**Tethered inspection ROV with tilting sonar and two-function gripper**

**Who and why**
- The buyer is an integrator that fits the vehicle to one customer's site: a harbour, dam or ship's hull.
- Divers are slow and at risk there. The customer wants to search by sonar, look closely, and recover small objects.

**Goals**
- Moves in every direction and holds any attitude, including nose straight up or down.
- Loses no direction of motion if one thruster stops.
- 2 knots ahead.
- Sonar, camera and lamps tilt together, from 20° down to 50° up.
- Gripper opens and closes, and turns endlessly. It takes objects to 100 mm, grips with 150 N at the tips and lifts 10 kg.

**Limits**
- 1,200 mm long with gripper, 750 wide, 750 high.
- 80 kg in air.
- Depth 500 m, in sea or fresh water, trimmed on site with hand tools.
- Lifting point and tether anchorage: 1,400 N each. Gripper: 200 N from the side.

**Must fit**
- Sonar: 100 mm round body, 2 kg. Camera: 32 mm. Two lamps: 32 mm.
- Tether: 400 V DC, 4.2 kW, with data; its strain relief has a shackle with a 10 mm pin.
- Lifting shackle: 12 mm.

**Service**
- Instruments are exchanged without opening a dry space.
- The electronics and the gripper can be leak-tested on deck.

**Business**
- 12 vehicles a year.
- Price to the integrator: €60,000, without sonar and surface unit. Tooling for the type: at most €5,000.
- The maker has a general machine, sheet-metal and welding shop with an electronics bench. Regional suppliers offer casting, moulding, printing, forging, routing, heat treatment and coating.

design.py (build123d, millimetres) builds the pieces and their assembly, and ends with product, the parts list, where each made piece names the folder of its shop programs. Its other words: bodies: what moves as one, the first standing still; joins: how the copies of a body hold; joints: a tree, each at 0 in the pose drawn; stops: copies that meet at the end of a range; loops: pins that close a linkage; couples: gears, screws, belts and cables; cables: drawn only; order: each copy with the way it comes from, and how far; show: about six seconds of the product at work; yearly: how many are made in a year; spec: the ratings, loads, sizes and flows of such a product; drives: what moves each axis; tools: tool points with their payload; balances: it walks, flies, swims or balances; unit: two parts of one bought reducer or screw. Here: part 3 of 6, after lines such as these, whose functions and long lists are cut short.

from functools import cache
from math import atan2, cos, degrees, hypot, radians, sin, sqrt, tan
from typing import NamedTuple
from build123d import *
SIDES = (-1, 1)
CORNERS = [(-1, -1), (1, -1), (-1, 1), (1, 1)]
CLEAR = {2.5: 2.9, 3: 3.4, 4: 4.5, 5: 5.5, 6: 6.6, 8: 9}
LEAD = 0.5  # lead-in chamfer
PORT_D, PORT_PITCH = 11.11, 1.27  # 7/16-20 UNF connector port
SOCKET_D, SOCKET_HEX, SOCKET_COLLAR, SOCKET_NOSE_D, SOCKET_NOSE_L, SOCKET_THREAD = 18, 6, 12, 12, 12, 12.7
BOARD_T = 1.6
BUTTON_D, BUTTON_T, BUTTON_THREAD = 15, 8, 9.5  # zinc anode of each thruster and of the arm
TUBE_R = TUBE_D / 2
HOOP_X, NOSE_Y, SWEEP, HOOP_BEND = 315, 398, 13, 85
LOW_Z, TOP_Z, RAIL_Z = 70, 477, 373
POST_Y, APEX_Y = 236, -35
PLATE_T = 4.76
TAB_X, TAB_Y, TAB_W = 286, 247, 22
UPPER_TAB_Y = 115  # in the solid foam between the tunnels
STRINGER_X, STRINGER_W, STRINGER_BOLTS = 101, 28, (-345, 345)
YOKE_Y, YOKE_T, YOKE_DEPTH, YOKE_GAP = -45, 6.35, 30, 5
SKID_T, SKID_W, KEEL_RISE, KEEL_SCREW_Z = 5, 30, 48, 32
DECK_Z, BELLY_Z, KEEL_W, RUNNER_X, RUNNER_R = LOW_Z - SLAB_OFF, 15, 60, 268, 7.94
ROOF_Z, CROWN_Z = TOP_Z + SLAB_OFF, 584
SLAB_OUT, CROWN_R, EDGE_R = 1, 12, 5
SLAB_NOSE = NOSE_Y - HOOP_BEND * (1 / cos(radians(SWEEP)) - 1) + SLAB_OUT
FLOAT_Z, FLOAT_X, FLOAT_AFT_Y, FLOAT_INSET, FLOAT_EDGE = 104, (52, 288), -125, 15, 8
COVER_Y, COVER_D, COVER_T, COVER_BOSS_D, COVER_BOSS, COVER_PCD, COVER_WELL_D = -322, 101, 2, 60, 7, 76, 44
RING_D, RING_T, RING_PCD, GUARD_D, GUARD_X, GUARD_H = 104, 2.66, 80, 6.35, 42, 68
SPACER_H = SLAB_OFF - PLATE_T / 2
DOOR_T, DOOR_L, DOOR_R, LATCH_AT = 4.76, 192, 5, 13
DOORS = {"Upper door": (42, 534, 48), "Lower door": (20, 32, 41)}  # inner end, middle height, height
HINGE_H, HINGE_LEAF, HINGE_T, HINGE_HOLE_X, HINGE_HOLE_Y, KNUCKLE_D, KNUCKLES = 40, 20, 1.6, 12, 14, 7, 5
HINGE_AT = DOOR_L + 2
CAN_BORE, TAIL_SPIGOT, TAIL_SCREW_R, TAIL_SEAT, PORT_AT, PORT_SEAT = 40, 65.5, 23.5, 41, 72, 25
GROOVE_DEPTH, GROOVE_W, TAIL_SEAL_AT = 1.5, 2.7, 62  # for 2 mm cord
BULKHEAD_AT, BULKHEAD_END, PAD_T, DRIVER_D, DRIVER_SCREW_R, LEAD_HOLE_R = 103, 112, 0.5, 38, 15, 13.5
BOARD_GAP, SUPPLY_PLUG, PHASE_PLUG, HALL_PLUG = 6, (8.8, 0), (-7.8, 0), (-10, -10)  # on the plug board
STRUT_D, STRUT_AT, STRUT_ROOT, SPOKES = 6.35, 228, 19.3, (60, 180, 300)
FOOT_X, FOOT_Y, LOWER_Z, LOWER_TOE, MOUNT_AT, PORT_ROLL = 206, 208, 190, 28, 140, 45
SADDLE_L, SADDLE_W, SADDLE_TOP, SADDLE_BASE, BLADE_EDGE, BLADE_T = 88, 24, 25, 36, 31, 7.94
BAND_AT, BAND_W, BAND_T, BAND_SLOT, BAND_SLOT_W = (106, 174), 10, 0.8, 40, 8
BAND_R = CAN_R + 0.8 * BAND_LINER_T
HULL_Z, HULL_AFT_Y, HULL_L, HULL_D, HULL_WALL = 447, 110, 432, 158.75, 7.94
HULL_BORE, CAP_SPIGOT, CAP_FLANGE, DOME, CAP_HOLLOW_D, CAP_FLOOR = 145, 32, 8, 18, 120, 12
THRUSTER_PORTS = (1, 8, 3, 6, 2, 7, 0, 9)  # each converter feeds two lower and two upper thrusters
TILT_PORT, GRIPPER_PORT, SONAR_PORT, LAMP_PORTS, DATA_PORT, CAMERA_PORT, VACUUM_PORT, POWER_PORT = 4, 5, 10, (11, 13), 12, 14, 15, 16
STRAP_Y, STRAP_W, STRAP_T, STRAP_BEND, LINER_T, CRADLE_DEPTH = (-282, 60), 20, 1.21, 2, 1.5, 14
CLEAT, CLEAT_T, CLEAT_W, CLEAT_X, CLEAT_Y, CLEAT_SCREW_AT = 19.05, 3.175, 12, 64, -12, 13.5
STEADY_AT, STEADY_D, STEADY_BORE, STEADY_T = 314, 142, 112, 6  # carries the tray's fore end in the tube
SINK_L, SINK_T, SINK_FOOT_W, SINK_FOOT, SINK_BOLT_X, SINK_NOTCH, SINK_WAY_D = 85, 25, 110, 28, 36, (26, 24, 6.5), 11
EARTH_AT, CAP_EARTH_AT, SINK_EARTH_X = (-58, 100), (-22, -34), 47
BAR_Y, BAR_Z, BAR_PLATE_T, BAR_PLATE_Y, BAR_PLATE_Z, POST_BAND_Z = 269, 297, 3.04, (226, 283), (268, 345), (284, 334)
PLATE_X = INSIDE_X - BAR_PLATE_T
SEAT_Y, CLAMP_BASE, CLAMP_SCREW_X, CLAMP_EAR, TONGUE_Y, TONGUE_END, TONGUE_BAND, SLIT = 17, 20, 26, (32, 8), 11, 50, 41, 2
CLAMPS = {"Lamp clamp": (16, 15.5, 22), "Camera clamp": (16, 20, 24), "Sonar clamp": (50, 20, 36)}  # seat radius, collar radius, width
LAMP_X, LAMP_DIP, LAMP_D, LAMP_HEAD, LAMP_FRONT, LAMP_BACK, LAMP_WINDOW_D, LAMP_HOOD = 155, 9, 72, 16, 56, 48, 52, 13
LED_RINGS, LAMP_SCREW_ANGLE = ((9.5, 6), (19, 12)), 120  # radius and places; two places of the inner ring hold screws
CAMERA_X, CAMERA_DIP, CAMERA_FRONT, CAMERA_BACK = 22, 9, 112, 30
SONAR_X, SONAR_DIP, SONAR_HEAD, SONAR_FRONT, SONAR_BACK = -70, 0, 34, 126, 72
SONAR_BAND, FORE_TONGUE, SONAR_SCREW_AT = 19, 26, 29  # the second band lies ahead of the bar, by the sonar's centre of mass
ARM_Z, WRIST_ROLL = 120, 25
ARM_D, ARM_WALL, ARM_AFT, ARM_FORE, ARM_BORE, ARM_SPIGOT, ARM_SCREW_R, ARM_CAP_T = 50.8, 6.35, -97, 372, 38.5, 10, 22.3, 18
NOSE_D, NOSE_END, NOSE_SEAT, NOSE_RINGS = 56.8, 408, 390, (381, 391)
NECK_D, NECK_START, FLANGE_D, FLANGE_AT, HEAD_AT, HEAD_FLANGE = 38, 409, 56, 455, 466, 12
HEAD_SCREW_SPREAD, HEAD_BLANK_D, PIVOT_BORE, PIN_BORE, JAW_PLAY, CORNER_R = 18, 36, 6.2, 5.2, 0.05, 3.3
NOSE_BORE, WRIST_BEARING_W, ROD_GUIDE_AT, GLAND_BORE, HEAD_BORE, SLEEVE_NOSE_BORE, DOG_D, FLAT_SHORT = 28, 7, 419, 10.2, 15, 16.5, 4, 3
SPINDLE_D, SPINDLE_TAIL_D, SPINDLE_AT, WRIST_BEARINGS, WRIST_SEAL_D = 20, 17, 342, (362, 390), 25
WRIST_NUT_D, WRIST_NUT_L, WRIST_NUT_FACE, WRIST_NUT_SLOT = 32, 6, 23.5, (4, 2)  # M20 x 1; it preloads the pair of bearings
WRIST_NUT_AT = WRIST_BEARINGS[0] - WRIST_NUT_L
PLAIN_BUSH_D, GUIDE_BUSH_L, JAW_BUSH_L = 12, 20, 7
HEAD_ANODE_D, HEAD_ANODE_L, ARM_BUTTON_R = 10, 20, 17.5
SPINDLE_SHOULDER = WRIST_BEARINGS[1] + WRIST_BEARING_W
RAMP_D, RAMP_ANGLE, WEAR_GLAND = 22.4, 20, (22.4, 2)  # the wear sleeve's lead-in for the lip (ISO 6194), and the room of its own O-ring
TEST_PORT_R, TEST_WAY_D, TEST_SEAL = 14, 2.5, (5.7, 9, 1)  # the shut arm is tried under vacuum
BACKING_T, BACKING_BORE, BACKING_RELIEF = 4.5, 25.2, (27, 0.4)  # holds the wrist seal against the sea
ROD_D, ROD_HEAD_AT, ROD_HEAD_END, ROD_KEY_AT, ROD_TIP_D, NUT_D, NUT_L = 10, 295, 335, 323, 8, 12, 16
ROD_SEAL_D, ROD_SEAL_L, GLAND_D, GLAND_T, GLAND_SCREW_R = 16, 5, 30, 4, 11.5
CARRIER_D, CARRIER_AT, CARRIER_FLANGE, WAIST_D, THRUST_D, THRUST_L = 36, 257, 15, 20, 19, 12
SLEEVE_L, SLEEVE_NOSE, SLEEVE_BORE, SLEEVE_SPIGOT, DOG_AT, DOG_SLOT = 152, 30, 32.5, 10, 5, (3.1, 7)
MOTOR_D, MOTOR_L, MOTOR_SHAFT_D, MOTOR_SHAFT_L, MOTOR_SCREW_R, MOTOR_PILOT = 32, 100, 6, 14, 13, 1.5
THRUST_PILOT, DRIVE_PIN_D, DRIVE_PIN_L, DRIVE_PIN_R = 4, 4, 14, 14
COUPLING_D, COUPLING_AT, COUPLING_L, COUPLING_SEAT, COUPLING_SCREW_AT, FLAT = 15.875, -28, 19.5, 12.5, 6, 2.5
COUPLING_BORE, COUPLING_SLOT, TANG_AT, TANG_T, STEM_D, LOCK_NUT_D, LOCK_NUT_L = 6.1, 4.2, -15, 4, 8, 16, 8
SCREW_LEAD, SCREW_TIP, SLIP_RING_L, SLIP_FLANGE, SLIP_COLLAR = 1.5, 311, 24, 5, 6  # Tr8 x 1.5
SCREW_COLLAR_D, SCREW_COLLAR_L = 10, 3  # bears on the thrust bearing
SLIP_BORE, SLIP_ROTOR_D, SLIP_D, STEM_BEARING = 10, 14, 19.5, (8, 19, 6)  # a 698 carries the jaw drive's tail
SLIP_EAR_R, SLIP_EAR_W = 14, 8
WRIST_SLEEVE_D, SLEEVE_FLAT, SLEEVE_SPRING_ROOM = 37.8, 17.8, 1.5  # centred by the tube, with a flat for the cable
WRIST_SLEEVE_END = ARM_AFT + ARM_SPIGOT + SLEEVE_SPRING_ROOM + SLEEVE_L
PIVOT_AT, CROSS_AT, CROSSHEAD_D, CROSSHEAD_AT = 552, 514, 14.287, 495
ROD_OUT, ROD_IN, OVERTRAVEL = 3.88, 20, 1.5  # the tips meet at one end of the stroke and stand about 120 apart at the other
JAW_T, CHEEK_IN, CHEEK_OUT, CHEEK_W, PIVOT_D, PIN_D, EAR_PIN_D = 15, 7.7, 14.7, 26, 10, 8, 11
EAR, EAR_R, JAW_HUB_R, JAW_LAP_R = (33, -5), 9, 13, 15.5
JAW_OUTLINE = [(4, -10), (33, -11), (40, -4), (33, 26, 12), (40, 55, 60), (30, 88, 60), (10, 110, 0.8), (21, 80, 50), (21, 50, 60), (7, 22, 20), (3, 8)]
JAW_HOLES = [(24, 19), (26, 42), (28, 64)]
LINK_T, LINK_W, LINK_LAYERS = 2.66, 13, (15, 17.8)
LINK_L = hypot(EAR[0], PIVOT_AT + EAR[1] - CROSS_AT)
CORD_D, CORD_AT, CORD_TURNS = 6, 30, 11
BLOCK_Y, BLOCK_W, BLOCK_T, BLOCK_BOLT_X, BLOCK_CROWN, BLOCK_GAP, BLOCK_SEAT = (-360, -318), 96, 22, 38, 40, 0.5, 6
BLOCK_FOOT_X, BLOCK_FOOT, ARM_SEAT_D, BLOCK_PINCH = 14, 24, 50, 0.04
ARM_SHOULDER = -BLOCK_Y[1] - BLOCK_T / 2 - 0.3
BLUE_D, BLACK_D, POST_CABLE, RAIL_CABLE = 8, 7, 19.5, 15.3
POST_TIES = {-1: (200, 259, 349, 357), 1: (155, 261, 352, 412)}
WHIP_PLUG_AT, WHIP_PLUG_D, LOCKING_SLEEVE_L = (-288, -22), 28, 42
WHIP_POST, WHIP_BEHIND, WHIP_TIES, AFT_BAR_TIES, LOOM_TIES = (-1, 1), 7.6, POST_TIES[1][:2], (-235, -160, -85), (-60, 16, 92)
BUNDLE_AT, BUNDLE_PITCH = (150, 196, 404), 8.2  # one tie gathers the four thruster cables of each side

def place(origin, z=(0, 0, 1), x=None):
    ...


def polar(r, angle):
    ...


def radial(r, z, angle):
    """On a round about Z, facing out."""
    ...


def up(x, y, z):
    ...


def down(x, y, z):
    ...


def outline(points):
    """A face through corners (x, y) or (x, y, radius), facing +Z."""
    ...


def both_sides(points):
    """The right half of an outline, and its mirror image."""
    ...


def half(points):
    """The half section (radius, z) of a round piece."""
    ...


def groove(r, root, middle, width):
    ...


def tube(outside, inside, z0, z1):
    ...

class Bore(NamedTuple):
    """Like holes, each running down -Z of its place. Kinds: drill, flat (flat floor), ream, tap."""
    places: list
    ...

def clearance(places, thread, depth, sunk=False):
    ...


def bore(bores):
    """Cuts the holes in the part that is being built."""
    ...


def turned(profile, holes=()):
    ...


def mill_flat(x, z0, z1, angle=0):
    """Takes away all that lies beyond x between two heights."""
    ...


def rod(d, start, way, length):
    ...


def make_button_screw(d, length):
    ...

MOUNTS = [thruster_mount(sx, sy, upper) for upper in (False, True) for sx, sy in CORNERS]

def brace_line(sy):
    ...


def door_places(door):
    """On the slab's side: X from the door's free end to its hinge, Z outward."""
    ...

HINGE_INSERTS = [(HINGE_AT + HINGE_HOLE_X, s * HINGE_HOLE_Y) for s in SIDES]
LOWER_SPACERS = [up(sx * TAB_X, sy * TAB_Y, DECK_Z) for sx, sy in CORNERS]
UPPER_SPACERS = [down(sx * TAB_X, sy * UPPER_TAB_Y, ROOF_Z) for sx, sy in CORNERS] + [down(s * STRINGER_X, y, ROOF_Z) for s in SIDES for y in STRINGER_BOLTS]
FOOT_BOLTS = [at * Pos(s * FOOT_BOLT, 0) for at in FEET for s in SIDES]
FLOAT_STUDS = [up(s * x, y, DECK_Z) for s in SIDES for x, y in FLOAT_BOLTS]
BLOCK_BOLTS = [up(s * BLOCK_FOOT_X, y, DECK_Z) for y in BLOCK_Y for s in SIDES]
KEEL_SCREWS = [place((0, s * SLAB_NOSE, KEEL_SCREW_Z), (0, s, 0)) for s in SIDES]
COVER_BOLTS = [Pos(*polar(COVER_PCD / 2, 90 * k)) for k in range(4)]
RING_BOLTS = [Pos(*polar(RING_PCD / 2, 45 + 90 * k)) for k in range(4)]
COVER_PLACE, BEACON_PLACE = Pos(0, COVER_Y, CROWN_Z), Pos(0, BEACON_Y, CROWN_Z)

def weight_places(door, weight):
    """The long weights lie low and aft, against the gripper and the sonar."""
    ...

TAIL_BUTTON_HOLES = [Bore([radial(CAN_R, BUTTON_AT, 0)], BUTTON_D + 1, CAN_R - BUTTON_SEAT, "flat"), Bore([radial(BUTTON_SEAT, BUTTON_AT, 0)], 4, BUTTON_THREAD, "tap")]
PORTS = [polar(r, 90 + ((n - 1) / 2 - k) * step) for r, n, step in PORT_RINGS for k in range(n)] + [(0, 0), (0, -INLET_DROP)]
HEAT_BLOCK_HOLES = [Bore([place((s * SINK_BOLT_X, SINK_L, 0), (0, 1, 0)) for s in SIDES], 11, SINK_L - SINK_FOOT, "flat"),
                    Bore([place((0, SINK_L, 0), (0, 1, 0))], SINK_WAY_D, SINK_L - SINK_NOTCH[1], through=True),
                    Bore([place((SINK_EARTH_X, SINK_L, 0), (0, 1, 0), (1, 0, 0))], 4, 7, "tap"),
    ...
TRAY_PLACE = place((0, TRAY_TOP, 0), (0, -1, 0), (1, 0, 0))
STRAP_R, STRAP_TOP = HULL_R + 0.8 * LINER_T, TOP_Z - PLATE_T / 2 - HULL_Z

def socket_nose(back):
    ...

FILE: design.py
def make_lamp_window():
    face = LAMP_FRONT - LAMP_HOOD
    with BuildPart() as window:
        revolve(half(tube(LAMP_WINDOW_D, 0, face - 3, face)), Axis.Z)
        with Locations((0, 0, face), *[(*polar(r, k * 360 / n), face) for r, n in LED_RINGS for k in range(n)]):
            Cone(1.5, 3.5, 2, align=(Align.CENTER, Align.CENTER, Align.MAX), mode=Mode.SUBTRACT)
        with Locations(*[(*polar(s * LED_RINGS[0][0], LAMP_SCREW_ANGLE), face - 1) for s in SIDES]):
            add(make_button_screw(4, 1.5))
    return window.part


def make_locking_sleeve():
    return turned([(BLACK_D / 2, SOCKET_NOSE_L + 2), (SOCKET_NOSE_D / 2, SOCKET_NOSE_L + 2), (SOCKET_NOSE_D / 2, 0), (10, 0), (10, 30, 2), (6, 30),
                   (5, LOCKING_SLEEVE_L), (BLACK_D / 2, LOCKING_SLEEVE_L)])


def make_camera():
    r = CLAMPS["Camera clamp"][0]
    with BuildPart() as camera:
        revolve(half([*socket_nose(CAMERA_BACK), (r, -CAMERA_BACK, 2), (r, CAMERA_FRONT, 1), (r - 5, CAMERA_FRONT), (r - 6, CAMERA_FRONT - 3), (0, CAMERA_FRONT - 3)]), Axis.Z)
        with Locations(*[(*polar(r - 3, 45 + 90 * k), CAMERA_FRONT) for k in range(4)]):
            Cylinder(1.7, 2)
    return camera.part


def make_sonar():
    """Z looks ahead, X points up to the bar."""
    r = CLAMPS["Sonar clamp"][0]
    with BuildPart() as sonar:
        bow = both_sides([(r + 1, 0), (r + 1, SONAR_FRONT - 14, 30), (0, SONAR_FRONT + 4, 70)])
        extrude(Plane.YZ * outline(bow), r + 1, both=True)
        fillet([e for e in sonar.edges() if abs(e.center().X) > r and e.center().Z > 1], 24)
        split(bisect_by=Plane.XY.offset(SONAR_HEAD))
        revolve(half([*socket_nose(SONAR_BACK), (r, -SONAR_BACK, 4), *groove(r, r - 1, SONAR_HEAD - 9, 1), (r, SONAR_HEAD), (0, SONAR_HEAD)]), Axis.Z)
        with Locations(*[(s * (r - 23), y, SONAR_FRONT - abs(y) / 4) for s in SIDES for y in (-28, 0, 28)]):
            Box(2.5, 14, 10, mode=Mode.SUBTRACT)
        add(rod(4, (0, -r - 0.8, SONAR_SCREW_AT), (0, 1, 0), 2 * r + 1.6))
        add(rod(36, (r, 0, SONAR_HEAD + 22), (1, 0, 0), 4))
        add(rod(15, (r, 0, SONAR_HEAD + 46), (1, 0, 0), 8))
        extrude(Plane.XZ * outline([(r, SONAR_HEAD + 1), (r + 12, SONAR_HEAD + 12), (r + 12, SONAR_HEAD + 24), (r + 5, SONAR_HEAD + 44), (r + 3, SONAR_HEAD + 44),
                                    (r + 10, SONAR_HEAD + 24), (r + 10, SONAR_HEAD + 13), (r, SONAR_HEAD + 4)]), 6, both=True)
    return sonar.part


def make_whip_boot():
    return turned([(0, 0), (5, 0), (9, 22), (WHIP_PLUG_D / 2, 22, 2), (WHIP_PLUG_D / 2, 62, 2), (0, 62)])


def make_whip_plug():
    return turned([(0, 62), (9, 62), (9, 74), (12, 74, -1), (12, 94, -1), (10, 94), (10, 104), (WHIP_PLUG_D / 2, 104, -1), (WHIP_PLUG_D / 2, 120, -1), (0, 120)])


# Gripper: the wrist motor turns the whole jaw drive, which pushes a rod out through the neck

ARM_R, ARM_INSIDE, ARM_PLUG_R = ARM_D / 2, ARM_D / 2 - ARM_WALL, ARM_BORE / 2 - 0.03
ARM_ANGLES = [WRIST_ROLL - HEAD_SCREW_SPREAD + 90 * k for k in range(4)]
MOTOR_SCREWS = [polar(MOTOR_SCREW_R, 45 + 90 * k) for k in range(4)]
HEAD_ANGLES = [90 * k + s * HEAD_SCREW_SPREAD for k in range(4) for s in SIDES]
ARM_TUBE = [(ARM_BORE / 2, ARM_AFT, -LEAD), (ARM_R, ARM_AFT, -0.3), (ARM_R, ARM_SHOULDER), (ARM_SEAT_D / 2, ARM_SHOULDER),
            (ARM_SEAT_D / 2, ARM_FORE, -0.3), (ARM_BORE / 2, ARM_FORE, -LEAD), (ARM_BORE / 2, ARM_FORE - ARM_SPIGOT - 1),
            (ARM_INSIDE, ARM_FORE - ARM_SPIGOT - 2), (ARM_INSIDE, ARM_AFT + ARM_SPIGOT + 2), (ARM_BORE / 2, ARM_AFT + ARM_SPIGOT + 1)]
ARM_TUBE_HOLES = [Bore([way(*polar(ARM_SCREW_R, a), z) for way, z in ((down, ARM_AFT), (up, ARM_FORE)) for a in ARM_ANGLES], 3, 8.5, "tap")]
ARM_SEALS = (ARM_AFT + ARM_SPIGOT / 2, ARM_FORE - ARM_SPIGOT / 2)
ARM_CAP_AT, ARM_CAP_END = ARM_AFT - ARM_CAP_T, ARM_AFT + ARM_SPIGOT + SLEEVE_SPIGOT
ARM_CAP_HOLLOW = (20, ARM_CAP_AT + 12)  # diameter, floor
ARM_CAP = [(PORT_D / 2, ARM_CAP_AT), (ARM_R, ARM_CAP_AT, -0.3), (ARM_R, ARM_AFT), (ARM_PLUG_R, ARM_AFT),
           *groove(ARM_PLUG_R, ARM_BORE / 2 - GROOVE_DEPTH, ARM_SEALS[0], GROOVE_W), (ARM_PLUG_R, ARM_AFT + ARM_SPIGOT, -LEAD),
           (SLEEVE_BORE / 2 - 0.05, ARM_AFT + ARM_SPIGOT), (SLEEVE_BORE / 2 - 0.05, ARM_CAP_END, -LEAD),
           (ARM_CAP_HOLLOW[0] / 2, ARM_CAP_END), (ARM_CAP_HOLLOW[0] / 2, ARM_CAP_HOLLOW[1]), (PORT_D / 2, ARM_CAP_HOLLOW[1])]
ARM_CAP_THREAD = Bore([down(0, 0, ARM_CAP_AT)], PORT_D, 12, "tap", True, fine=PORT_PITCH)
ARM_CAP_HOLES = [clearance([down(*polar(ARM_SCREW_R, a), ARM_CAP_AT) for a in ARM_ANGLES], 3, ARM_CAP_T),
                 Bore([radial(SLEEVE_BORE / 2, ARM_AFT + ARM_SPIGOT + DOG_AT, a) for a in (90, 270)], 3, 7, "ream", True),
                 Bore([down(*polar(ARM_BUTTON_R, ARM_ANGLES[0] + 45), ARM_CAP_AT)], 4, BUTTON_THREAD, "tap")]
TEST_PORT_AT = polar(TEST_PORT_R, ARM_ANGLES[2] + 45)
TEST_PORT = [Bore([down(*TEST_PORT_AT, ARM_CAP_AT)], 5, ARM_CAP_T - 2, "tap"), Bore([up(*TEST_PORT_AT, ARM_CAP_END)], TEST_WAY_D, ARM_CAP_END - ARM_AFT)]
NOSE_SEAT_R = 31.99 / 2  # 71804 seats, 32 M7
ARM_NOSE = [(NOSE_SEAT_R, WRIST_BEARINGS[0], -0.3), (ARM_PLUG_R, WRIST_BEARINGS[0], -LEAD), *groove(ARM_PLUG_R, ARM_BORE / 2 - GROOVE_DEPTH, ARM_SEALS[1], GROOVE_W),
            (ARM_PLUG_R, ARM_FORE), (NOSE_D / 2, ARM_FORE), *[p for z in NOSE_RINGS for p in groove(NOSE_D / 2, NOSE_D / 2 - 1.5, z, 2)],
            (NOSE_D / 2, NOSE_END - 7), (NOSE_D / 2 - 2, NOSE_END - 7), (NOSE_D / 2 - 2, NOSE_END, -0.3), (NOSE_SEAT_R, NOSE_END, -LEAD), (NOSE_SEAT_R, WRIST_BEARINGS[1]),
            (NOSE_BORE / 2, WRIST_BEARINGS[1]), (NOSE_BORE / 2, WRIST_BEARINGS[0] + WRIST_BEARING_W), (NOSE_SEAT_R, WRIST_BEARINGS[0] + WRIST_BEARING_W)]
ARM_NOSE_HOLES = [Bore([up(*polar(ARM_SCREW_R, a), NOSE_END) for a in ARM_ANGLES], 6, NOSE_END - NOSE_SEAT, "flat"),
                  clearance([up(*polar(ARM_SCREW_R, a), NOSE_SEAT) for a in ARM_ANGLES], 3, NOSE_SEAT - ARM_FORE)]

SEAL_BACKING = [(BACKING_BORE / 2, BACKING_RELIEF[1]), (BACKING_RELIEF[0] / 2, BACKING_RELIEF[1]), (BACKING_RELIEF[0] / 2, 0), (NOSE_SEAT_R - 0.03, 0),
                (NOSE_SEAT_R - 0.03, BACKING_T), (BACKING_BORE / 2, BACKING_T)]
RAMP_END = SPINDLE_SHOULDER + (WRIST_SEAL_D - RAMP_D) / 2 / tan(radians(RAMP_ANGLE))
SEAL_LAND = [(RAMP_D / 2, SPINDLE_SHOULDER), (WRIST_SEAL_D / 2, RAMP_END, 2), (WRIST_SEAL_D / 2, NECK_START)]
WEAR_SLEEVE = [(SPINDLE_D / 2 + 0.02, SPINDLE_SHOULDER), *SEAL_LAND, (WEAR_GLAND[0] / 2, NECK_START, -0.3), (WEAR_GLAND[0] / 2, NECK_START - WEAR_GLAND[1]),
               (SPINDLE_D / 2 + 0.02, NECK_START - WEAR_GLAND[1])]
GLAND_AT, HUB_SCREW_AT = HEAD_AT - GLAND_T / 2, SPINDLE_AT + 6
NECK = [(ROD_D / 2 + 0.25, SPINDLE_AT), (SPINDLE_TAIL_D / 2 - 0.02, SPINDLE_AT, -LEAD), (SPINDLE_TAIL_D / 2 - 0.02, WRIST_NUT_AT - 0.5),
        (SPINDLE_D / 2, WRIST_NUT_AT - 0.5, -LEAD), (SPINDLE_D / 2, NECK_START),
        (NECK_D / 2, NECK_START, -1), (NECK_D / 2, FLANGE_AT), (FLANGE_D / 2, FLANGE_AT, -1), (FLANGE_D / 2, HEAD_AT, -0.3),
        (GLAND_D / 2, HEAD_AT, -0.3), (GLAND_D / 2, GLAND_AT), (ROD_SEAL_D / 2, GLAND_AT, -0.3), (ROD_SEAL_D / 2, GLAND_AT - ROD_SEAL_L),
        (PLAIN_BUSH_D / 2, GLAND_AT - ROD_SEAL_L), (PLAIN_BUSH_D / 2, ROD_GUIDE_AT), (ROD_D / 2 + 0.25, ROD_GUIDE_AT)]
NECK_HOLES = [Bore([up(*polar(ARM_SCREW_R, a), HEAD_AT) for a in HEAD_ANGLES], 4, HEAD_AT - FLANGE_AT, "tap", True),
              Bore([up(s * GLAND_SCREW_R, 0, GLAND_AT) for s in SIDES], 2.5, 5.5, "tap"),
              Bore([radial(SPINDLE_TAIL_D / 2, HUB_SCREW_AT, a) for a in (0, 180)], DOG_D, 4.5, "ream", True)]  # two dog points, seated on their shoulders, carry the jaws' thrust
SEAL_COVER = [(GLAND_BORE / 2, 0), (GLAND_D / 2 - 0.03, 0, -0.3), (GLAND_D / 2 - 0.03, GLAND_T, -0.3), (GLAND_BORE / 2, GLAND_T)]
SEAL_COVER_HOLES = [clearance([up(s * GLAND_SCREW_R, 0, GLAND_T) for s in SIDES], 2.5, GLAND_T, sunk=True)]
CARRIER_FACE, CARRIER_END = CARRIER_AT + THRUST_PILOT, WRIST_NUT_AT - 1
CARRIER = [(THRUST_D / 2, CARRIER_FACE, -0.3), (CARRIER_D / 2, CARRIER_FACE, -0.3), (CARRIER_D / 2, CARRIER_AT + CARRIER_FLANGE), (WAIST_D / 2, CARRIER_AT + CARRIER_FLANGE),
           (WAIST_D / 2, SPINDLE_AT), (CARRIER_D / 2, SPINDLE_AT), (CARRIER_D / 2, CARRIER_END, -0.3),
           (SPINDLE_TAIL_D / 2, CARRIER_END, -0.3), (SPINDLE_TAIL_D / 2, CARRIER_AT + THRUST_L), (THRUST_D / 2, CARRIER_AT + THRUST_L)]
CARRIER_HOLES = [clearance([down(*p, CARRIER_FACE) for p in MOTOR_SCREWS], 3, CARRIER_FLANGE - THRUST_PILOT),
                 Bore([down(0, s * DRIVE_PIN_R, CARRIER_FACE) for s in SIDES], DRIVE_PIN_D, CARRIER_FLANGE - THRUST_PILOT, through=True),
                 Bore([up(*p, CARRIER_END) for p in MOTOR_SCREWS], 5.8, CARRIER_END - SPINDLE_AT, through=True),
                 Bore([radial(CARRIER_D / 2, HUB_SCREW_AT, a) for a in (0, 180)], 6, 11, "tap", True)]
KEY_SLOT = (ROD_KEY_AT - ROD_IN - OVERTRAVEL, ROD_KEY_AT + ROD_OUT + OVERTRAVEL, 3.3)
SLEEVE = [(SLEEVE_BORE / 2, -SLEEVE_L), (CARRIER_D / 2, -SLEEVE_L, -0.3), (CARRIER_D / 2, THRUST_PILOT, -0.3), (THRUST_D / 2 + 0.005, THRUST_PILOT, -0.3),  # 19 H7
          (THRUST_D / 2 + 0.005, 0), (SLEEVE_NOSE_BORE / 2, 0), (SLEEVE_NOSE_BORE / 2, -SLEEVE_NOSE), (SLEEVE_BORE / 2, -SLEEVE_NOSE)]
WRIST_SLEEVE = [(SLEEVE_BORE / 2, -SLEEVE_L), (WRIST_SLEEVE_D / 2, -SLEEVE_L, -0.3), (WRIST_SLEEVE_D / 2, 0, -0.3), (STEM_BEARING[1] / 2 - 0.005, 0, -0.3),
                (STEM_BEARING[1] / 2 - 0.005, -STEM_BEARING[2]), (SLEEVE_NOSE_BORE / 2, -STEM_BEARING[2]), *SLEEVE[-2:]]  # 698 seat, 19 M7
SLEEVE_WAY = -SLEEVE_NOSE - MOTOR_L - 7
WRIST_SLEEVE_HOLES = [clearance([up(*p, 0) for p in MOTOR_SCREWS], 3, SLEEVE_NOSE), Bore([up(0, s * SLIP_EAR_R, 0) for s in SIDES], 3, 7.5, "tap"),
                      Bore([radial(SLEEVE_FLAT, SLEEVE_WAY, 0)], 8, 3, through=True)]
JAW_SLEEVE_HOLES = [Bore([up(*p, THRUST_PILOT) for p in MOTOR_SCREWS], 3.6, SLEEVE_NOSE + THRUST_PILOT, through=True),
                    Bore([up(0, s * DRIVE_PIN_R, THRUST_PILOT) for s in SIDES], DRIVE_PIN_D, DRIVE_PIN_L / 2 + 1),
                    Bore([radial(CARRIER_D / 2, DOG_AT - SLEEVE_L, a) for a in (90, 270)], 3, 3, "ream", True)]
PLUG_AT, STUB_AT = CARRIER_AT - SLEEVE_L, WRIST_SLEEVE_END + TANG_AT
DRIVE_PLUG = [(0, STUB_AT), (STEM_D / 2 - 0.005, STUB_AT, -1), (STEM_D / 2 - 0.005, WRIST_SLEEVE_END), (SLIP_BORE / 2 - 0.02, WRIST_SLEEVE_END, -0.3),
              (SLIP_BORE / 2 - 0.02, PLUG_AT - 5, 1), (CARRIER_D / 2, PLUG_AT - 5, -0.3), (CARRIER_D / 2, PLUG_AT),
              (SLEEVE_BORE / 2 - 0.05, PLUG_AT), (SLEEVE_BORE / 2 - 0.05, PLUG_AT + SLEEVE_SPIGOT, -LEAD), (0, PLUG_AT + SLEEVE_SPIGOT)]
PLUG_WAY_R, SLIP_SCREW_AT = 8.5, SLIP_RING_L + SLIP_COLLAR / 2
DRIVE_PLUG_HOLES = [Bore([radial(SLEEVE_BORE / 2, PLUG_AT + DOG_AT, a) for a in (90, 270)], 3, 7, "ream"),
                    Bore([up(PLUG_WAY_R, 0, PLUG_AT + SLEEVE_SPIGOT)], 4, SLEEVE_SPIGOT + 5, through=True)]
COUPLING = [(0, COUPLING_SEAT), (COUPLING_BORE / 2, COUPLING_SEAT), (COUPLING_BORE / 2, 0), (COUPLING_D / 2, 0, -0.3), (COUPLING_D / 2, COUPLING_L, -0.3), (0, COUPLING_L)]
COUPLING_HOLES = [Bore([radial(COUPLING_D / 2, COUPLING_SCREW_AT, 0)], 4, 6, "tap", True)]
ROD_END = CROSSHEAD_AT + 11
PUSH_ROD = [(0, ROD_HEAD_AT), (SPINDLE_TAIL_D / 2 - 0.05, ROD_HEAD_AT, -LEAD), (SPINDLE_TAIL_D / 2 - 0.05, ROD_HEAD_END, -LEAD), (ROD_D / 2 - 0.03, ROD_HEAD_END, 1),
            (ROD_D / 2 - 0.03, CROSSHEAD_AT, -0.3), (ROD_TIP_D / 2 - 0.02, CROSSHEAD_AT), (ROD_TIP_D / 2 - 0.02, ROD_END, -LEAD), (0, ROD_END)]
ROD_BORES = [Bore([down(0, 0, ROD_HEAD_AT)], NUT_D, NUT_L + 2, "tap", fine=1), Bore([down(0, 0, ROD_HEAD_AT)], 8.5, SCREW_TIP + ROD_IN + 0.5 - ROD_HEAD_AT)]
ROD_HOLES = [Bore([radial(SPINDLE_TAIL_D / 2, ROD_KEY_AT, 0)], 3, 5, "ream", True), Bore([radial(ROD_TIP_D / 2, CROSSHEAD_AT + 5, 0)], 4, ROD_TIP_D, "ream", True)]
CROSSHEAD = [(0, CROSSHEAD_AT), (CROSSHEAD_D / 2, CROSSHEAD_AT, -LEAD), (CROSSHEAD_D / 2, CROSS_AT + 9, -2), (0, CROSS_AT + 9)]
CROSSHEAD_BORE = Bore([down(0, 0, CROSSHEAD_AT)], ROD_TIP_D, 12, "flat")
CROSSHEAD_HOLES = [Bore([radial(CROSSHEAD_D / 2, CROSS_AT, 90)], PIVOT_D, CROSSHEAD_D, "ream", True),
                   Bore([radial(CROSSHEAD_D / 2, CROSSHEAD_AT + 5, 0)], 4, CROSSHEAD_D, "ream", True)]
HEAD_END, HEAD_RECESS, HEAD_BORE_END = PIVOT_AT + CHEEK_W / 2 + 1, HEAD_AT + GLAND_T / 2 + 0.5, HEAD_AT + HEAD_FLANGE + 4
HEAD_BLANK = [(GLAND_D / 2, HEAD_AT, -0.3), (FLANGE_D / 2, HEAD_AT, -0.3), (FLANGE_D / 2, HEAD_AT + HEAD_FLANGE, -1), (HEAD_BLANK_D / 2, HEAD_AT + HEAD_FLANGE),
              (HEAD_BLANK_D / 2, HEAD_END), (0, HEAD_END), (0, HEAD_BORE_END), (HEAD_BORE / 2, HEAD_BORE_END), (HEAD_BORE / 2, HEAD_RECESS), (GLAND_D / 2, HEAD_RECESS)]
HEAD_HOLES = [clearance([down(*polar(ARM_SCREW_R, a), HEAD_AT) for a in HEAD_ANGLES], 4, HEAD_FLANGE),
              Bore([radial(CHEEK_OUT, PIVOT_AT, 90)], PIVOT_D, 2 * CHEEK_OUT, "ream", True)]
JAW_BORES = [Bore([up(0, 0, JAW_T / 2)], PLAIN_BUSH_D, JAW_T, "ream", True), Bore([up(*EAR, JAW_T / 2)], EAR_PIN_D, JAW_T, "ream", True),
             Bore([up(*p, JAW_T / 2) for p in JAW_HOLES], 6, JAW_T, through=True)]
LINK_HOLES = [Bore([up(x, 0, LINK_T) for x in (0, LINK_L)], PIN_D, LINK_T, "ream", True)]
LINK_OUT = [h + LINK_T + 0.14 for h in LINK_LAYERS]
PIN_R = PIN_D / 2 - 0.031
EAR_SLEEVE = [(PIN_BORE / 2, -LINK_OUT[0]), (PIN_R, -LINK_OUT[0], -0.3), (PIN_R, 0.1 - LINK_LAYERS[0]), (EAR_PIN_D / 2 + 0.015, 0.1 - LINK_LAYERS[0], -0.3),
              (EAR_PIN_D / 2 + 0.015, LINK_LAYERS[1] - 0.1, -0.3), (PIN_R, LINK_LAYERS[1] - 0.1), (PIN_R, LINK_OUT[1], -0.3), (PIN_BORE / 2, LINK_OUT[1])]
CROSS_SLEEVE = [(PIN_BORE / 2, -LINK_OUT[1]), (PIN_R, -LINK_OUT[1], -0.3), (PIN_R, -CHEEK_OUT), (PIVOT_D / 2 - 0.02, -CHEEK_OUT, -0.3),
                (PIVOT_D / 2 - 0.02, CHEEK_OUT, -0.3), (PIN_R, CHEEK_OUT), (PIN_R, LINK_OUT[1], -0.3), (PIN_BORE / 2, LINK_OUT[1])]
PIVOT_SLEEVE = [(PIVOT_BORE / 2, -CHEEK_OUT), (PIVOT_D / 2 - 0.02, -CHEEK_OUT, -0.3), (PIVOT_D / 2 - 0.02, CHEEK_OUT, -0.3), (PIVOT_BORE / 2, CHEEK_OUT)]
BLOCK_H = ARM_Z - DECK_Z
BLOCK_HOLES = [Bore([place((s * BLOCK_BOLT_X, -BLOCK_GAP, 0), (0, 1, 0)) for s in SIDES], 6, 21, "tap"),
               Bore([place((s * BLOCK_FOOT_X, -BLOCK_GAP, 0), (0, 1, 0)) for s in SIDES], 11, BLOCK_H - BLOCK_FOOT - BLOCK_GAP, "flat"),
               clearance([place((s * BLOCK_FOOT_X, BLOCK_FOOT - BLOCK_H, 0), (0, 1, 0)) for s in SIDES], 6, BLOCK_FOOT)]
BLOCK_CAP_HOLES = [Bore([place((s * BLOCK_BOLT_X, BLOCK_CROWN - 10, 0), (0, 1, 0)) for s in SIDES], 11, BLOCK_CROWN - 10 - BLOCK_SEAT, "flat"),
                   clearance([place((s * BLOCK_BOLT_X, BLOCK_SEAT, 0), (0, 1, 0)) for s in SIDES], 6, BLOCK_SEAT - BLOCK_GAP)]


def make_arm_tube():
    return turned(ARM_TUBE, ARM_TUBE_HOLES)


def make_arm_cap():
    return turned(ARM_CAP, ARM_CAP_HOLES + TEST_PORT)


def make_arm_nose():
    return turned(ARM_NOSE, ARM_NOSE_HOLES)


def make_neck():
    return turned(NECK, NECK_HOLES)


def make_wear_sleeve():
    """The wrist seal runs on its ground, hard-chromed land; its narrow end is the fore bearing's shoulder."""
    return turned(WEAR_SLEEVE)


def make_wrist_nut():
    with BuildPart() as nut:
        revolve(half([(SPINDLE_D / 2, 0), (WRIST_NUT_D / 2, 0, -0.3), (WRIST_NUT_D / 2, WRIST_NUT_L - 1.5), (WRIST_NUT_FACE / 2, WRIST_NUT_L - 0.5),
                      (WRIST_NUT_FACE / 2, WRIST_NUT_L), (SPINDLE_D / 2, WRIST_NUT_L)]), Axis.Z)
        with PolarLocations(WRIST_NUT_D / 2, 4):
            Box(2 * WRIST_NUT_SLOT[1], WRIST_NUT_SLOT[0], 2 * WRIST_NUT_L, mode=Mode.SUBTRACT)
    return nut.part


def make_head_anode():
    return turned([(CLEAR[4] / 2, 0), (HEAD_ANODE_D / 2, 0, -1), (HEAD_ANODE_D / 2, HEAD_ANODE_L, -1), (CLEAR[4] / 2, HEAD_ANODE_L)])


def make_seal_backing():
    return turned(SEAL_BACKING)


def make_seal_cover():
    return turned(SEAL_COVER, SEAL_COVER_HOLES)


def make_carrier():
    with BuildPart() as carrier:
        revolve(half(CARRIER), Axis.Z)
        with BuildSketch(Plane.YZ):
            with Locations((0, (KEY_SLOT[0] + KEY_SLOT[1]) / 2)):
                SlotCenterToCenter(KEY_SLOT[1] - KEY_SLOT[0], KEY_SLOT[2], rotation=90)
        extrude(amount=CARRIER_D, mode=Mode.SUBTRACT)
        bore(CARRIER_HOLES)
    return carrier.part


def make_wrist_sleeve():
    """Its open slots slide over the pins in the cap, so both drives are wired and tried before the tube goes on."""
    with BuildPart() as sleeve:
        revolve(half(WRIST_SLEEVE), Axis.Z)
        mill_flat(SLEEVE_FLAT, -SLEEVE_L, 0)
        with Locations((0, 0, -SLEEVE_L)):
            Box(DOG_SLOT[0], 2 * CARRIER_D, 2 * DOG_SLOT[1], mode=Mode.SUBTRACT)
        bore(WRIST_SLEEVE_HOLES)
    return sleeve.part


def make_jaw_sleeve():
    return turned(SLEEVE, JAW_SLEEVE_HOLES)


def mill_tang(sleeve_end):
    for angle in (0, 180):
        mill_flat(TANG_T / 2, sleeve_end + TANG_AT, sleeve_end - LOCK_NUT_L, angle)


def make_drive_plug():
    with BuildPart() as plug:
        revolve(half(DRIVE_PLUG), Axis.Z)
        mill_tang(WRIST_SLEEVE_END)
        bore(DRIVE_PLUG_HOLES)
    return plug.part


def make_coupling():
    """Bonded to a motor's shaft, with a screw on the flat; its slot drives a tang and passes no thrust."""
    with BuildPart() as coupling:
        revolve(half(COUPLING), Axis.Z)
        with Locations((0, 0, COUPLING_SEAT - 0.5)):
            Box(COUPLING_SLOT, 2 * COUPLING_D, COUPLING_L, align=(Align.CENTER, Align.CENTER, Align.MIN), mode=Mode.SUBTRACT)
        bore(COUPLING_HOLES)
    return coupling.part


def make_gearmotor():
    return turned([(0, -MOTOR_L), (MOTOR_D / 2, -MOTOR_L, -1), *groove(MOTOR_D / 2, MOTOR_D / 2 - 0.5, -40, 1), (MOTOR_D / 2, 0, -LEAD),
                   (SLEEVE_NOSE_BORE / 2 - 0.01, 0), (SLEEVE_NOSE_BORE / 2 - 0.01, MOTOR_PILOT, -0.3), (MOTOR_SHAFT_D / 2 + 0.03, MOTOR_PILOT),
                   (MOTOR_SHAFT_D / 2 + 0.03, -12), (0, -12)], [Bore([up(*p, 0) for p in MOTOR_SCREWS], 3, 7, "flat")])


def make_gearmotor_shaft():
    with BuildPart() as shaft:
        revolve(half(tube(MOTOR_SHAFT_D - 0.02, 0, -11.9, MOTOR_SHAFT_L)), Axis.Z)
        mill_flat(FLAT, FLAT_SHORT, MOTOR_SHAFT_L)
    return shaft.part


def make_slip_ring():
    with BuildPart() as ring:
        with BuildSketch():
            SlotCenterToCenter(2 * SLIP_EAR_R, SLIP_EAR_W, rotation=90)
        extrude(amount=SLIP_FLANGE)
        Cylinder(SLIP_D / 2, SLIP_RING_L, align=(Align.CENTER, Align.CENTER, Align.MIN))
        Hole(SLIP_ROTOR_D / 2 + 0.05)
        bore([clearance([up(0, s * SLIP_EAR_R, SLIP_FLANGE) for s in SIDES], 3, SLIP_FLANGE)])
    return ring.part


def make_slip_ring_rotor():
    end = SLIP_RING_L + SLIP_COLLAR
    return turned([(SLIP_BORE / 2, 1), (SLIP_ROTOR_D / 2, 1), (SLIP_ROTOR_D / 2, SLIP_RING_L + 0.2), (SLIP_D / 2, SLIP_RING_L + 0.2), (SLIP_D / 2, end), (SLIP_BORE / 2, end)],
                  [Bore([radial(SLIP_D / 2, SLIP_SCREW_AT, 180)], 3, 7, through=True)])


def make_lead_screw():
    start, shoulder = CARRIER_AT + TANG_AT, CARRIER_AT + THRUST_L
    with BuildPart() as spindle:
        revolve(half([(0, start), (MOTOR_SHAFT_D / 2, start, -LEAD), (MOTOR_SHAFT_D / 2, shoulder), (SCREW_COLLAR_D / 2, shoulder),
                      (SCREW_COLLAR_D / 2, shoulder + SCREW_COLLAR_L), (4, shoulder + SCREW_COLLAR_L), (4, SCREW_TIP, -LEAD), (0, SCREW_TIP)]), Axis.Z)
        mill_tang(CARRIER_AT)
    return spindle.part


def make_bearing_nut():
    return turned([(MOTOR_SHAFT_D / 2, -LOCK_NUT_L), (LOCK_NUT_D / 2, -LOCK_NUT_L, -0.3), (LOCK_NUT_D / 2, -0.5, -0.3), (5, -0.5), (5, 0), (MOTOR_SHAFT_D / 2, 0)])


def make_lead_nut():
    return turned([(4.05, -2), (8, -2), (8, 0), (NUT_D / 2, 0), (NUT_D / 2, NUT_L, -LEAD), (4.05, NUT_L)])


def make_push_rod():
    return turned(PUSH_ROD, ROD_BORES + ROD_HOLES)


def make_crosshead():
    return turned(CROSSHEAD, [CROSSHEAD_BORE, *CROSSHEAD_HOLES])


def make_head():
    root = HEAD_AT + HEAD_FLANGE
    with BuildPart() as head:
        revolve(half(HEAD_BLANK), Axis.Z)
        cheeks = both_sides([(FLANGE_D, HEAD_AT), (FLANGE_D, root), (CHEEK_W / 2, root, 4), (CHEEK_W / 2, PIVOT_AT + CHEEK_W / 2, CHEEK_W / 2)])
        extrude(Plane.XZ * outline(cheeks), FLANGE_D, both=True, mode=Mode.INTERSECT)
        for angle in (90, 270):
            mill_flat(CHEEK_OUT, root, 2 * PIVOT_AT, angle)
        gap = both_sides([(CHEEK_IN, root, CORNER_R), (CHEEK_IN, 2 * PIVOT_AT)])
        extrude(Plane.YZ * outline(gap), FLANGE_D, both=True, mode=Mode.SUBTRACT)
        with BuildSketch(Plane.XZ):
            with Locations((0, CROSS_AT + (ROD_OUT + OVERTRAVEL - ROD_IN) / 2)):
                SlotCenterToCenter(ROD_OUT + OVERTRAVEL + ROD_IN - 0.2, PIVOT_D + 0.2, rotation=90)
        extrude(amount=FLANGE_D, both=True, mode=Mode.SUBTRACT)
        bore(HEAD_HOLES)
    return head.part


@cache
def make_jaw():
    with BuildPart() as jaw:
        with BuildSketch() as blank:
            add(outline(JAW_OUTLINE))
            Circle(JAW_HUB_R)
            with Locations(EAR):
                Circle(EAR_R)
            rounds = [e for e in blank.edges().filter_by(GeomType.CIRCLE) if round(e.radius, 3) in (JAW_HUB_R, EAR_R)]
            fillet([v for e in rounds for v in e.vertices()], CORNER_R)
        extrude(amount=JAW_T / 2, both=True)
        with Locations((0, 0, -JAW_PLAY)):
            Cylinder(JAW_LAP_R, JAW_T, align=(Align.CENTER, Align.CENTER, Align.MIN), mode=Mode.SUBTRACT)
        bore(JAW_BORES)
    return jaw.part


def make_jaw_cord():
    """Cord served round one jaw, turn by turn."""
    finger = outline(JAW_OUTLINE)
    with BuildPart() as cord:
        for k in range(CORD_TURNS):
            y = CORD_AT + k * CORD_D
            span = (finger & outline([(0, y), (60, y), (60, y + CORD_D), (0, y + CORD_D)])).bounding_box()
            with BuildPart(mode=Mode.ADD) as turn:
                with BuildSketch(Plane.XZ.offset(-y)):
                    with Locations((span.center().X, 0)):
                        RectangleRounded(span.size.X + 2 * CORD_D - 2, JAW_T + 2 * CORD_D - 2, CORD_D + 2)
                extrude(amount=-CORD_D)
                fillet(turn.edges().filter_by(Plane.XZ), 0.4 * CORD_D)
        extrude(finger, JAW_T / 2, both=True, mode=Mode.SUBTRACT)
    return cord.part


def make_jaw_link():
    with BuildPart() as link:
        with BuildSketch():
            with Locations((LINK_L / 2, 0)):
                SlotCenterToCenter(LINK_L, LINK_W)
        extrude(amount=LINK_T)
        bore(LINK_HOLES)
    return link.part


def make_ear_sleeve():
    return turned(EAR_SLEEVE)


def make_cross_sleeve():
    return turned(CROSS_SLEEVE)


def make_pivot_sleeve():
    return turned(PIVOT_SLEEVE)


def make_arm_block():
    with BuildPart() as block:
        extrude(outline(both_sides([(BLOCK_W / 2, -BLOCK_H), (BLOCK_W / 2, -BLOCK_GAP)])), BLOCK_T / 2, both=True)
        Hole((ARM_SEAT_D - BLOCK_PINCH) / 2)
        bore(BLOCK_HOLES)
    return block.part


def make_arm_block_cap():
    with BuildPart() as cap:
        extrude(outline(both_sides([(BLOCK_W / 2, BLOCK_GAP), (BLOCK_W / 2, BLOCK_SEAT + 2), (0, BLOCK_CROWN + 16, BLOCK_CROWN - 2)])), BLOCK_T / 2, both=True)
        Hole((ARM_SEAT_D - BLOCK_PINCH) / 2)
        bore(BLOCK_CAP_HOLES)
    return cap.part


# Where everything stands

THRUSTERS = [at * Rot(0, 0, roll) for at, roll in zip(MOUNTS, [-sx * PORT_ROLL for sx, sy in CORNERS] + [-sx * sy * (180 - PORT_ROLL) for sx, sy in CORNERS])]
RIGHT_HANDED = [0, 3, 5, 6]
LEFT_HANDED = [i for i in range(8) if i not in RIGHT_HANDED]
IN_BLADE = place((0, BLADE_T / 2, 0), (0, -1, 0), (1, 0, 0))
DRIVER_PLACE = down(0, 0, BULKHEAD_AT - PAD_T)
PLUG_BOARD_PLACE = DRIVER_PLACE * Pos(0, 0, BOARD_T + BOARD_GAP)
HULL = place((0, HULL_AFT_Y, HULL_Z), (0, -1, 0), (1, 0, 0))
CAPS = [HULL, HULL * Pos(0, 0, HULL_L) * Rot(0, 180, 0)]
STRAPS = [HULL * Pos(0, 0, HULL_AFT_Y - y - STRAP_W / 2) for y in STRAP_Y]
EAR_PADS = [at * place((s * STRINGER_X, STRAP_TOP - STRAP_T, STRAP_W / 2), (0, -1, 0), (s, 0, 0)) for at in STRAPS for s in SIDES]
ARM = place((0, 0, ARM_Z), (0, -1, 0), (1, 0, 0))
BLOCKS = [ARM * Pos(0, 0, -y) for y in BLOCK_Y]
WRIST = ARM * Rot(0, 0, WRIST_ROLL)
SLEEVES = [ARM * Pos(0, 0, WRIST_SLEEVE_END), WRIST * Pos(0, 0, CARRIER_AT)]
SHAFTS = [WRIST * Pos(0, 0, z) for z in (WRIST_SLEEVE_END, CARRIER_AT)]
JAWS = [WRIST * Rot(0, 0, turn) * place((0, 0, PIVOT_AT), (0, -1, 0), (1, 0, 0)) for turn in (0, 180)]
CROSS = JAWS[1] * Pos(0, CROSS_AT - PIVOT_AT)
LINK_PINS = [(CROSS, LINK_OUT[1], LINK_OUT[1]), (JAWS[0] * Pos(*EAR) * Rot(180, 0, 0), *LINK_OUT), (JAWS[1] * Pos(*EAR), *LINK_OUT[::-1])]
THRUSTER_SOCKETS, ARM_SOCKET = [at * radial(PORT_SEAT, PORT_AT, 0) for at in THRUSTERS], ARM * down(0, 0, ARM_CAP_AT)
PORT_SEATS = [HULL * down(*p, -CAP_FLANGE) for p in PORTS]
SOCKETS = {"thruster": THRUSTER_SOCKETS + [PORT_SEATS[n] for n in THRUSTER_PORTS], "lamp": [PORT_SEATS[n] for n in LAMP_PORTS],
           "actuator": [PORT_SEATS[TILT_PORT], PORT_SEATS[GRIPPER_PORT], ARM_SOCKET], "signal": [PORT_SEATS[n] for n in (SONAR_PORT, DATA_PORT, CAMERA_PORT)],
           "power": [PORT_SEATS[POWER_PORT]]}
BUTTONS = [at * TAIL_BUTTON_HOLES[1].places[0] for at in THRUSTERS] + [ARM * ARM_CAP_HOLES[-1].places[0]]
HEAT_BLOCK = CAPS[1] * place((0, 0, CAP_FLOOR), (0, -1, 0), (1, 0, 0))
EARTH_LUGS = [HULL * TRAY_PLACE * up(*EARTH_AT, PLATE_T), HULL * up(*CAP_EARTH_AT, CAP_FLOOR), HEAT_BLOCK * HEAT_BLOCK_HOLES[2].places[0]]
CLEATS = [HULL * at * Pos(s * CLEAT_X, CLEAT_Y) for at in (Pos(0, 0, CAP_SPIGOT), Pos(0, 0, STEADY_AT) * Rot(0, 180, 0)) for s in SIDES]
LEAK_PROBE = HULL * down(0, -CLEAT_X, STEADY_AT)
SINK_AT = HULL_L - CAP_FLOOR - SINK_L
SENSOR_SOCKET = HULL * place((0, 0, SINK_AT), (0, 0, -1), (0, 1, 0))
HEAD_SEATS = [WRIST * up(*polar(ARM_SCREW_R, a), HEAD_AT + HEAD_FLANGE) for a in HEAD_ANGLES]
ALL_DOORS = door_places("Upper door") + door_places("Lower door")
BAR_ENDS = [place((sx * PLATE_X, sy * BAR_Y, BAR_Z), (sx, 0, 0), (0, 0, -1)) for sx, sy in CORNERS]
ACTUATOR = place((-PLATE_X, -BAR_Y, BAR_Z), (1, 0, 0), (0, 0, -1))


def on_bar(x, dip, tongue, side):
    """A clamp on the tilt bar: its tongue aft (1) or ahead (-1), its seat above (1) or below (-1)."""
    return Pos(x, -BAR_Y, BAR_Z) * Rot(dip, 0, 0) * place((0, 0, 0), (tongue * side, 0, 0), (0, tongue, 0))

def seated(clamp, name, tongue):
    return clamp * place((0, SEAT_Y + CLAMPS[name][0], 0), (-tongue, 0, 0), (0, -1, 0))


LAMP_CLAMPS = [on_bar(s * LAMP_X, LAMP_DIP, 1, 1) for s in SIDES]
CAMERA_CLAMP, SONAR_CLAMP = on_bar(CAMERA_X, CAMERA_DIP, -1, -1), on_bar(SONAR_X, SONAR_DIP, 1, -1)
LAMPS = [seated(at, "Lamp clamp", 1) for at in LAMP_CLAMPS]
CAMERA, SONAR = seated(CAMERA_CLAMP, "Camera clamp", -1), seated(SONAR_CLAMP, "Sonar clamp", 1)
LOCKING_SLEEVES = [at * down(0, 0, -back) for at, back in zip([*LAMPS, CAMERA, SONAR], (LAMP_BACK, LAMP_BACK, CAMERA_BACK, SONAR_BACK))]
WHIP = place((*WHIP_PLUG_AT, DECK_Z + WHIP_PLUG_D / 2), (0, -1, 0))


def each(frames, *inside):
    return [frame * at for frame in frames for at in inside]


def at_z(*heights):
    return [Pos(0, 0, z) for z in heights]


def spokes(r, z):
    return [radial(r, z, a) for a in SPOKES]


def brace_places(sy):
    run, rise = polar(1, brace_line(sy)[1])
    return [place((s * HOOP_X, sy * POST_Y, RAIL_Z), (0, sy * rise, run), (0, -sy * run, rise)) for s in SIDES]


def tie_on(sx, y, z, dip):
    return place((sx * HOOP_X, y, z), (0, 1, 0), (-sx * cos(radians(dip)), 0, -sin(radians(dip))))


HOOP_CABLE_DIP = 37
BUNDLE = [(y * BUNDLE_PITCH, z * BUNDLE_PITCH) for y, z in ((0, 0), (1, 0), (1, 1), (0, 1))]
POST_TIED = [(sx, sy, z) for sx, sy in CORNERS for z in POST_TIES[sy] if (sx, sy) != WHIP_POST or z not in WHIP_TIES]
WORM_WAY = degrees(atan2(SADDLE_W / 2, SADDLE_BASE) + atan2(sqrt(SADDLE_BASE ** 2 + SADDLE_W ** 2 / 4 - BAND_R ** 2), BAND_R))
POST_BANDS = [place((sx * HOOP_X, sy * POST_Y, z), (0, 0, -sx * sy), (-sx, 0, 0)) for sx, sy in CORNERS for z in POST_BAND_Z]
WORMS = [*[at * radial(BAND_R, z, sx * sy * WORM_WAY) * Rot(0, 0, 90 - 90 * sx * sy) * Pos(0, 14) for at, (sx, sy) in zip(MOUNTS, 2 * CORNERS) for z in BAND_AT],
         *each(POST_BANDS, radial(TUBE_R, 0, 180)),
         *each(LAMPS, radial(CLAMPS["Lamp clamp"][0], -TONGUE_BAND, 180)), CAMERA * radial(CLAMPS["Camera clamp"][0], TONGUE_BAND, 90),
         *[SONAR * radial(CLAMPS["Sonar clamp"][0], z, 300) for z in (-TONGUE_BAND, SONAR_BAND)]]
AT = {
    "Hoop half": [Pos(0, 0, z) * Rot(0, 0, turn) for z in (LOW_Z, TOP_Z) for turn in (0, 180)],
    "Post": [place((sx * HOOP_X, sy * POST_Y, LOW_Z), (0, sy, 0), (0, 0, 1)) for sx, sy in CORNERS],
    "Side rail": [place((s * HOOP_X, -POST_Y, RAIL_Z), x=(0, 1, 0)) for s in SIDES],
    "Fore brace": brace_places(-1),
    "Aft brace": brace_places(1),
    "Slab tab": [place((sx * TAB_X, sy * y, z - PLATE_T / 2), x=(sx, 0, 0)) for y, z in ((TAB_Y, LOW_Z), (UPPER_TAB_Y, TOP_Z)) for sx, sy in CORNERS],
    "Stringer": [place((s * STRINGER_X, 0, TOP_Z - s * PLATE_T / 2), (0, 0, s), (s, 0, 0)) for s in SIDES],
    "Lifting yoke": [place((0, YOKE_Y + YOKE_T / 2, 0), (0, -1, 0), (1, 0, 0))],
    "Thruster hanger": each(MOUNTS[4:], IN_BLADE),
    "Tether eye": [place((-PLATE_T / 2, SLAB_NOSE - SLAB_OUT, TOP_Z), (1, 0, 0), (0, 1, 0))],
    "Top slab": [Pos()],
    "Bottom slab": [Pos()],
    "Starboard float": [Pos()],
    "Port float": [Pos()],
    "Slab spacer": LOWER_SPACERS + UPPER_SPACERS,
    "Slab washer": each(LOWER_SPACERS + UPPER_SPACERS, *at_z(SPACER_H + PLATE_T)),
    "Slab screw": each(LOWER_SPACERS + UPPER_SPACERS, *at_z(SPACER_H + PLATE_T + 1.6)),
    "Large insert": FOOT_BOLTS + FLOAT_STUDS + each([COVER_PLACE], *COVER_BOLTS) + each(ALL_DOORS, Pos(LATCH_AT, 0)),
    "Block insert": BLOCK_BOLTS,
    "Small insert": each(ALL_DOORS, *[Pos(*p) for p in HINGE_INSERTS]) + KEEL_SCREWS + each([BEACON_PLACE], *RING_BOLTS),
    "Float washer": each(FLOAT_STUDS, *at_z(FLOAT_Z - DECK_Z)),
    "Float screw": each(FLOAT_STUDS, *at_z(FLOAT_Z - DECK_Z + 1.6)),
    "Side skid": [Rot(0, 0, turn) for turn in (0, 180)],
    "Keel skid": [Pos()],
    "Keel screw": each(KEEL_SCREWS, *at_z(SKID_T)),
    "Short weight": [at for door in DOORS for at in weight_places(door, "Short weight")],
    "Long weight": [at for door in DOORS for at in weight_places(door, "Long weight")],
    "Upper door": door_places("Upper door"),
    "Lower door": door_places("Lower door"),
    "Door hinge": each(ALL_DOORS, Pos(HINGE_AT, 0)),
    "Door screw": each(ALL_DOORS, *[Pos(HINGE_AT - HINGE_HOLE_X, s * HINGE_HOLE_Y, DOOR_T + HINGE_T) for s in SIDES]),
    "Hinge screw": each(ALL_DOORS, *[Pos(*p, HINGE_T) for p in HINGE_INSERTS]),
    "Latch screw": each(ALL_DOORS, Pos(LATCH_AT, 0, DOOR_T)),
    "Top cover": [COVER_PLACE],
    "Cover screw": each([COVER_PLACE * Pos(0, 0, COVER_T)], *COVER_BOLTS),
    "Eye plate": [Pos(0, YOKE_Y, CROWN_Z)],
    "Beacon": [BEACON_PLACE],
    "Beacon ring": [BEACON_PLACE],
    "Beacon guard": [BEACON_PLACE * Pos(0, 0, RING_T)],
    "Ring screw": each([BEACON_PLACE * Pos(0, 0, RING_T)], *RING_BOLTS),
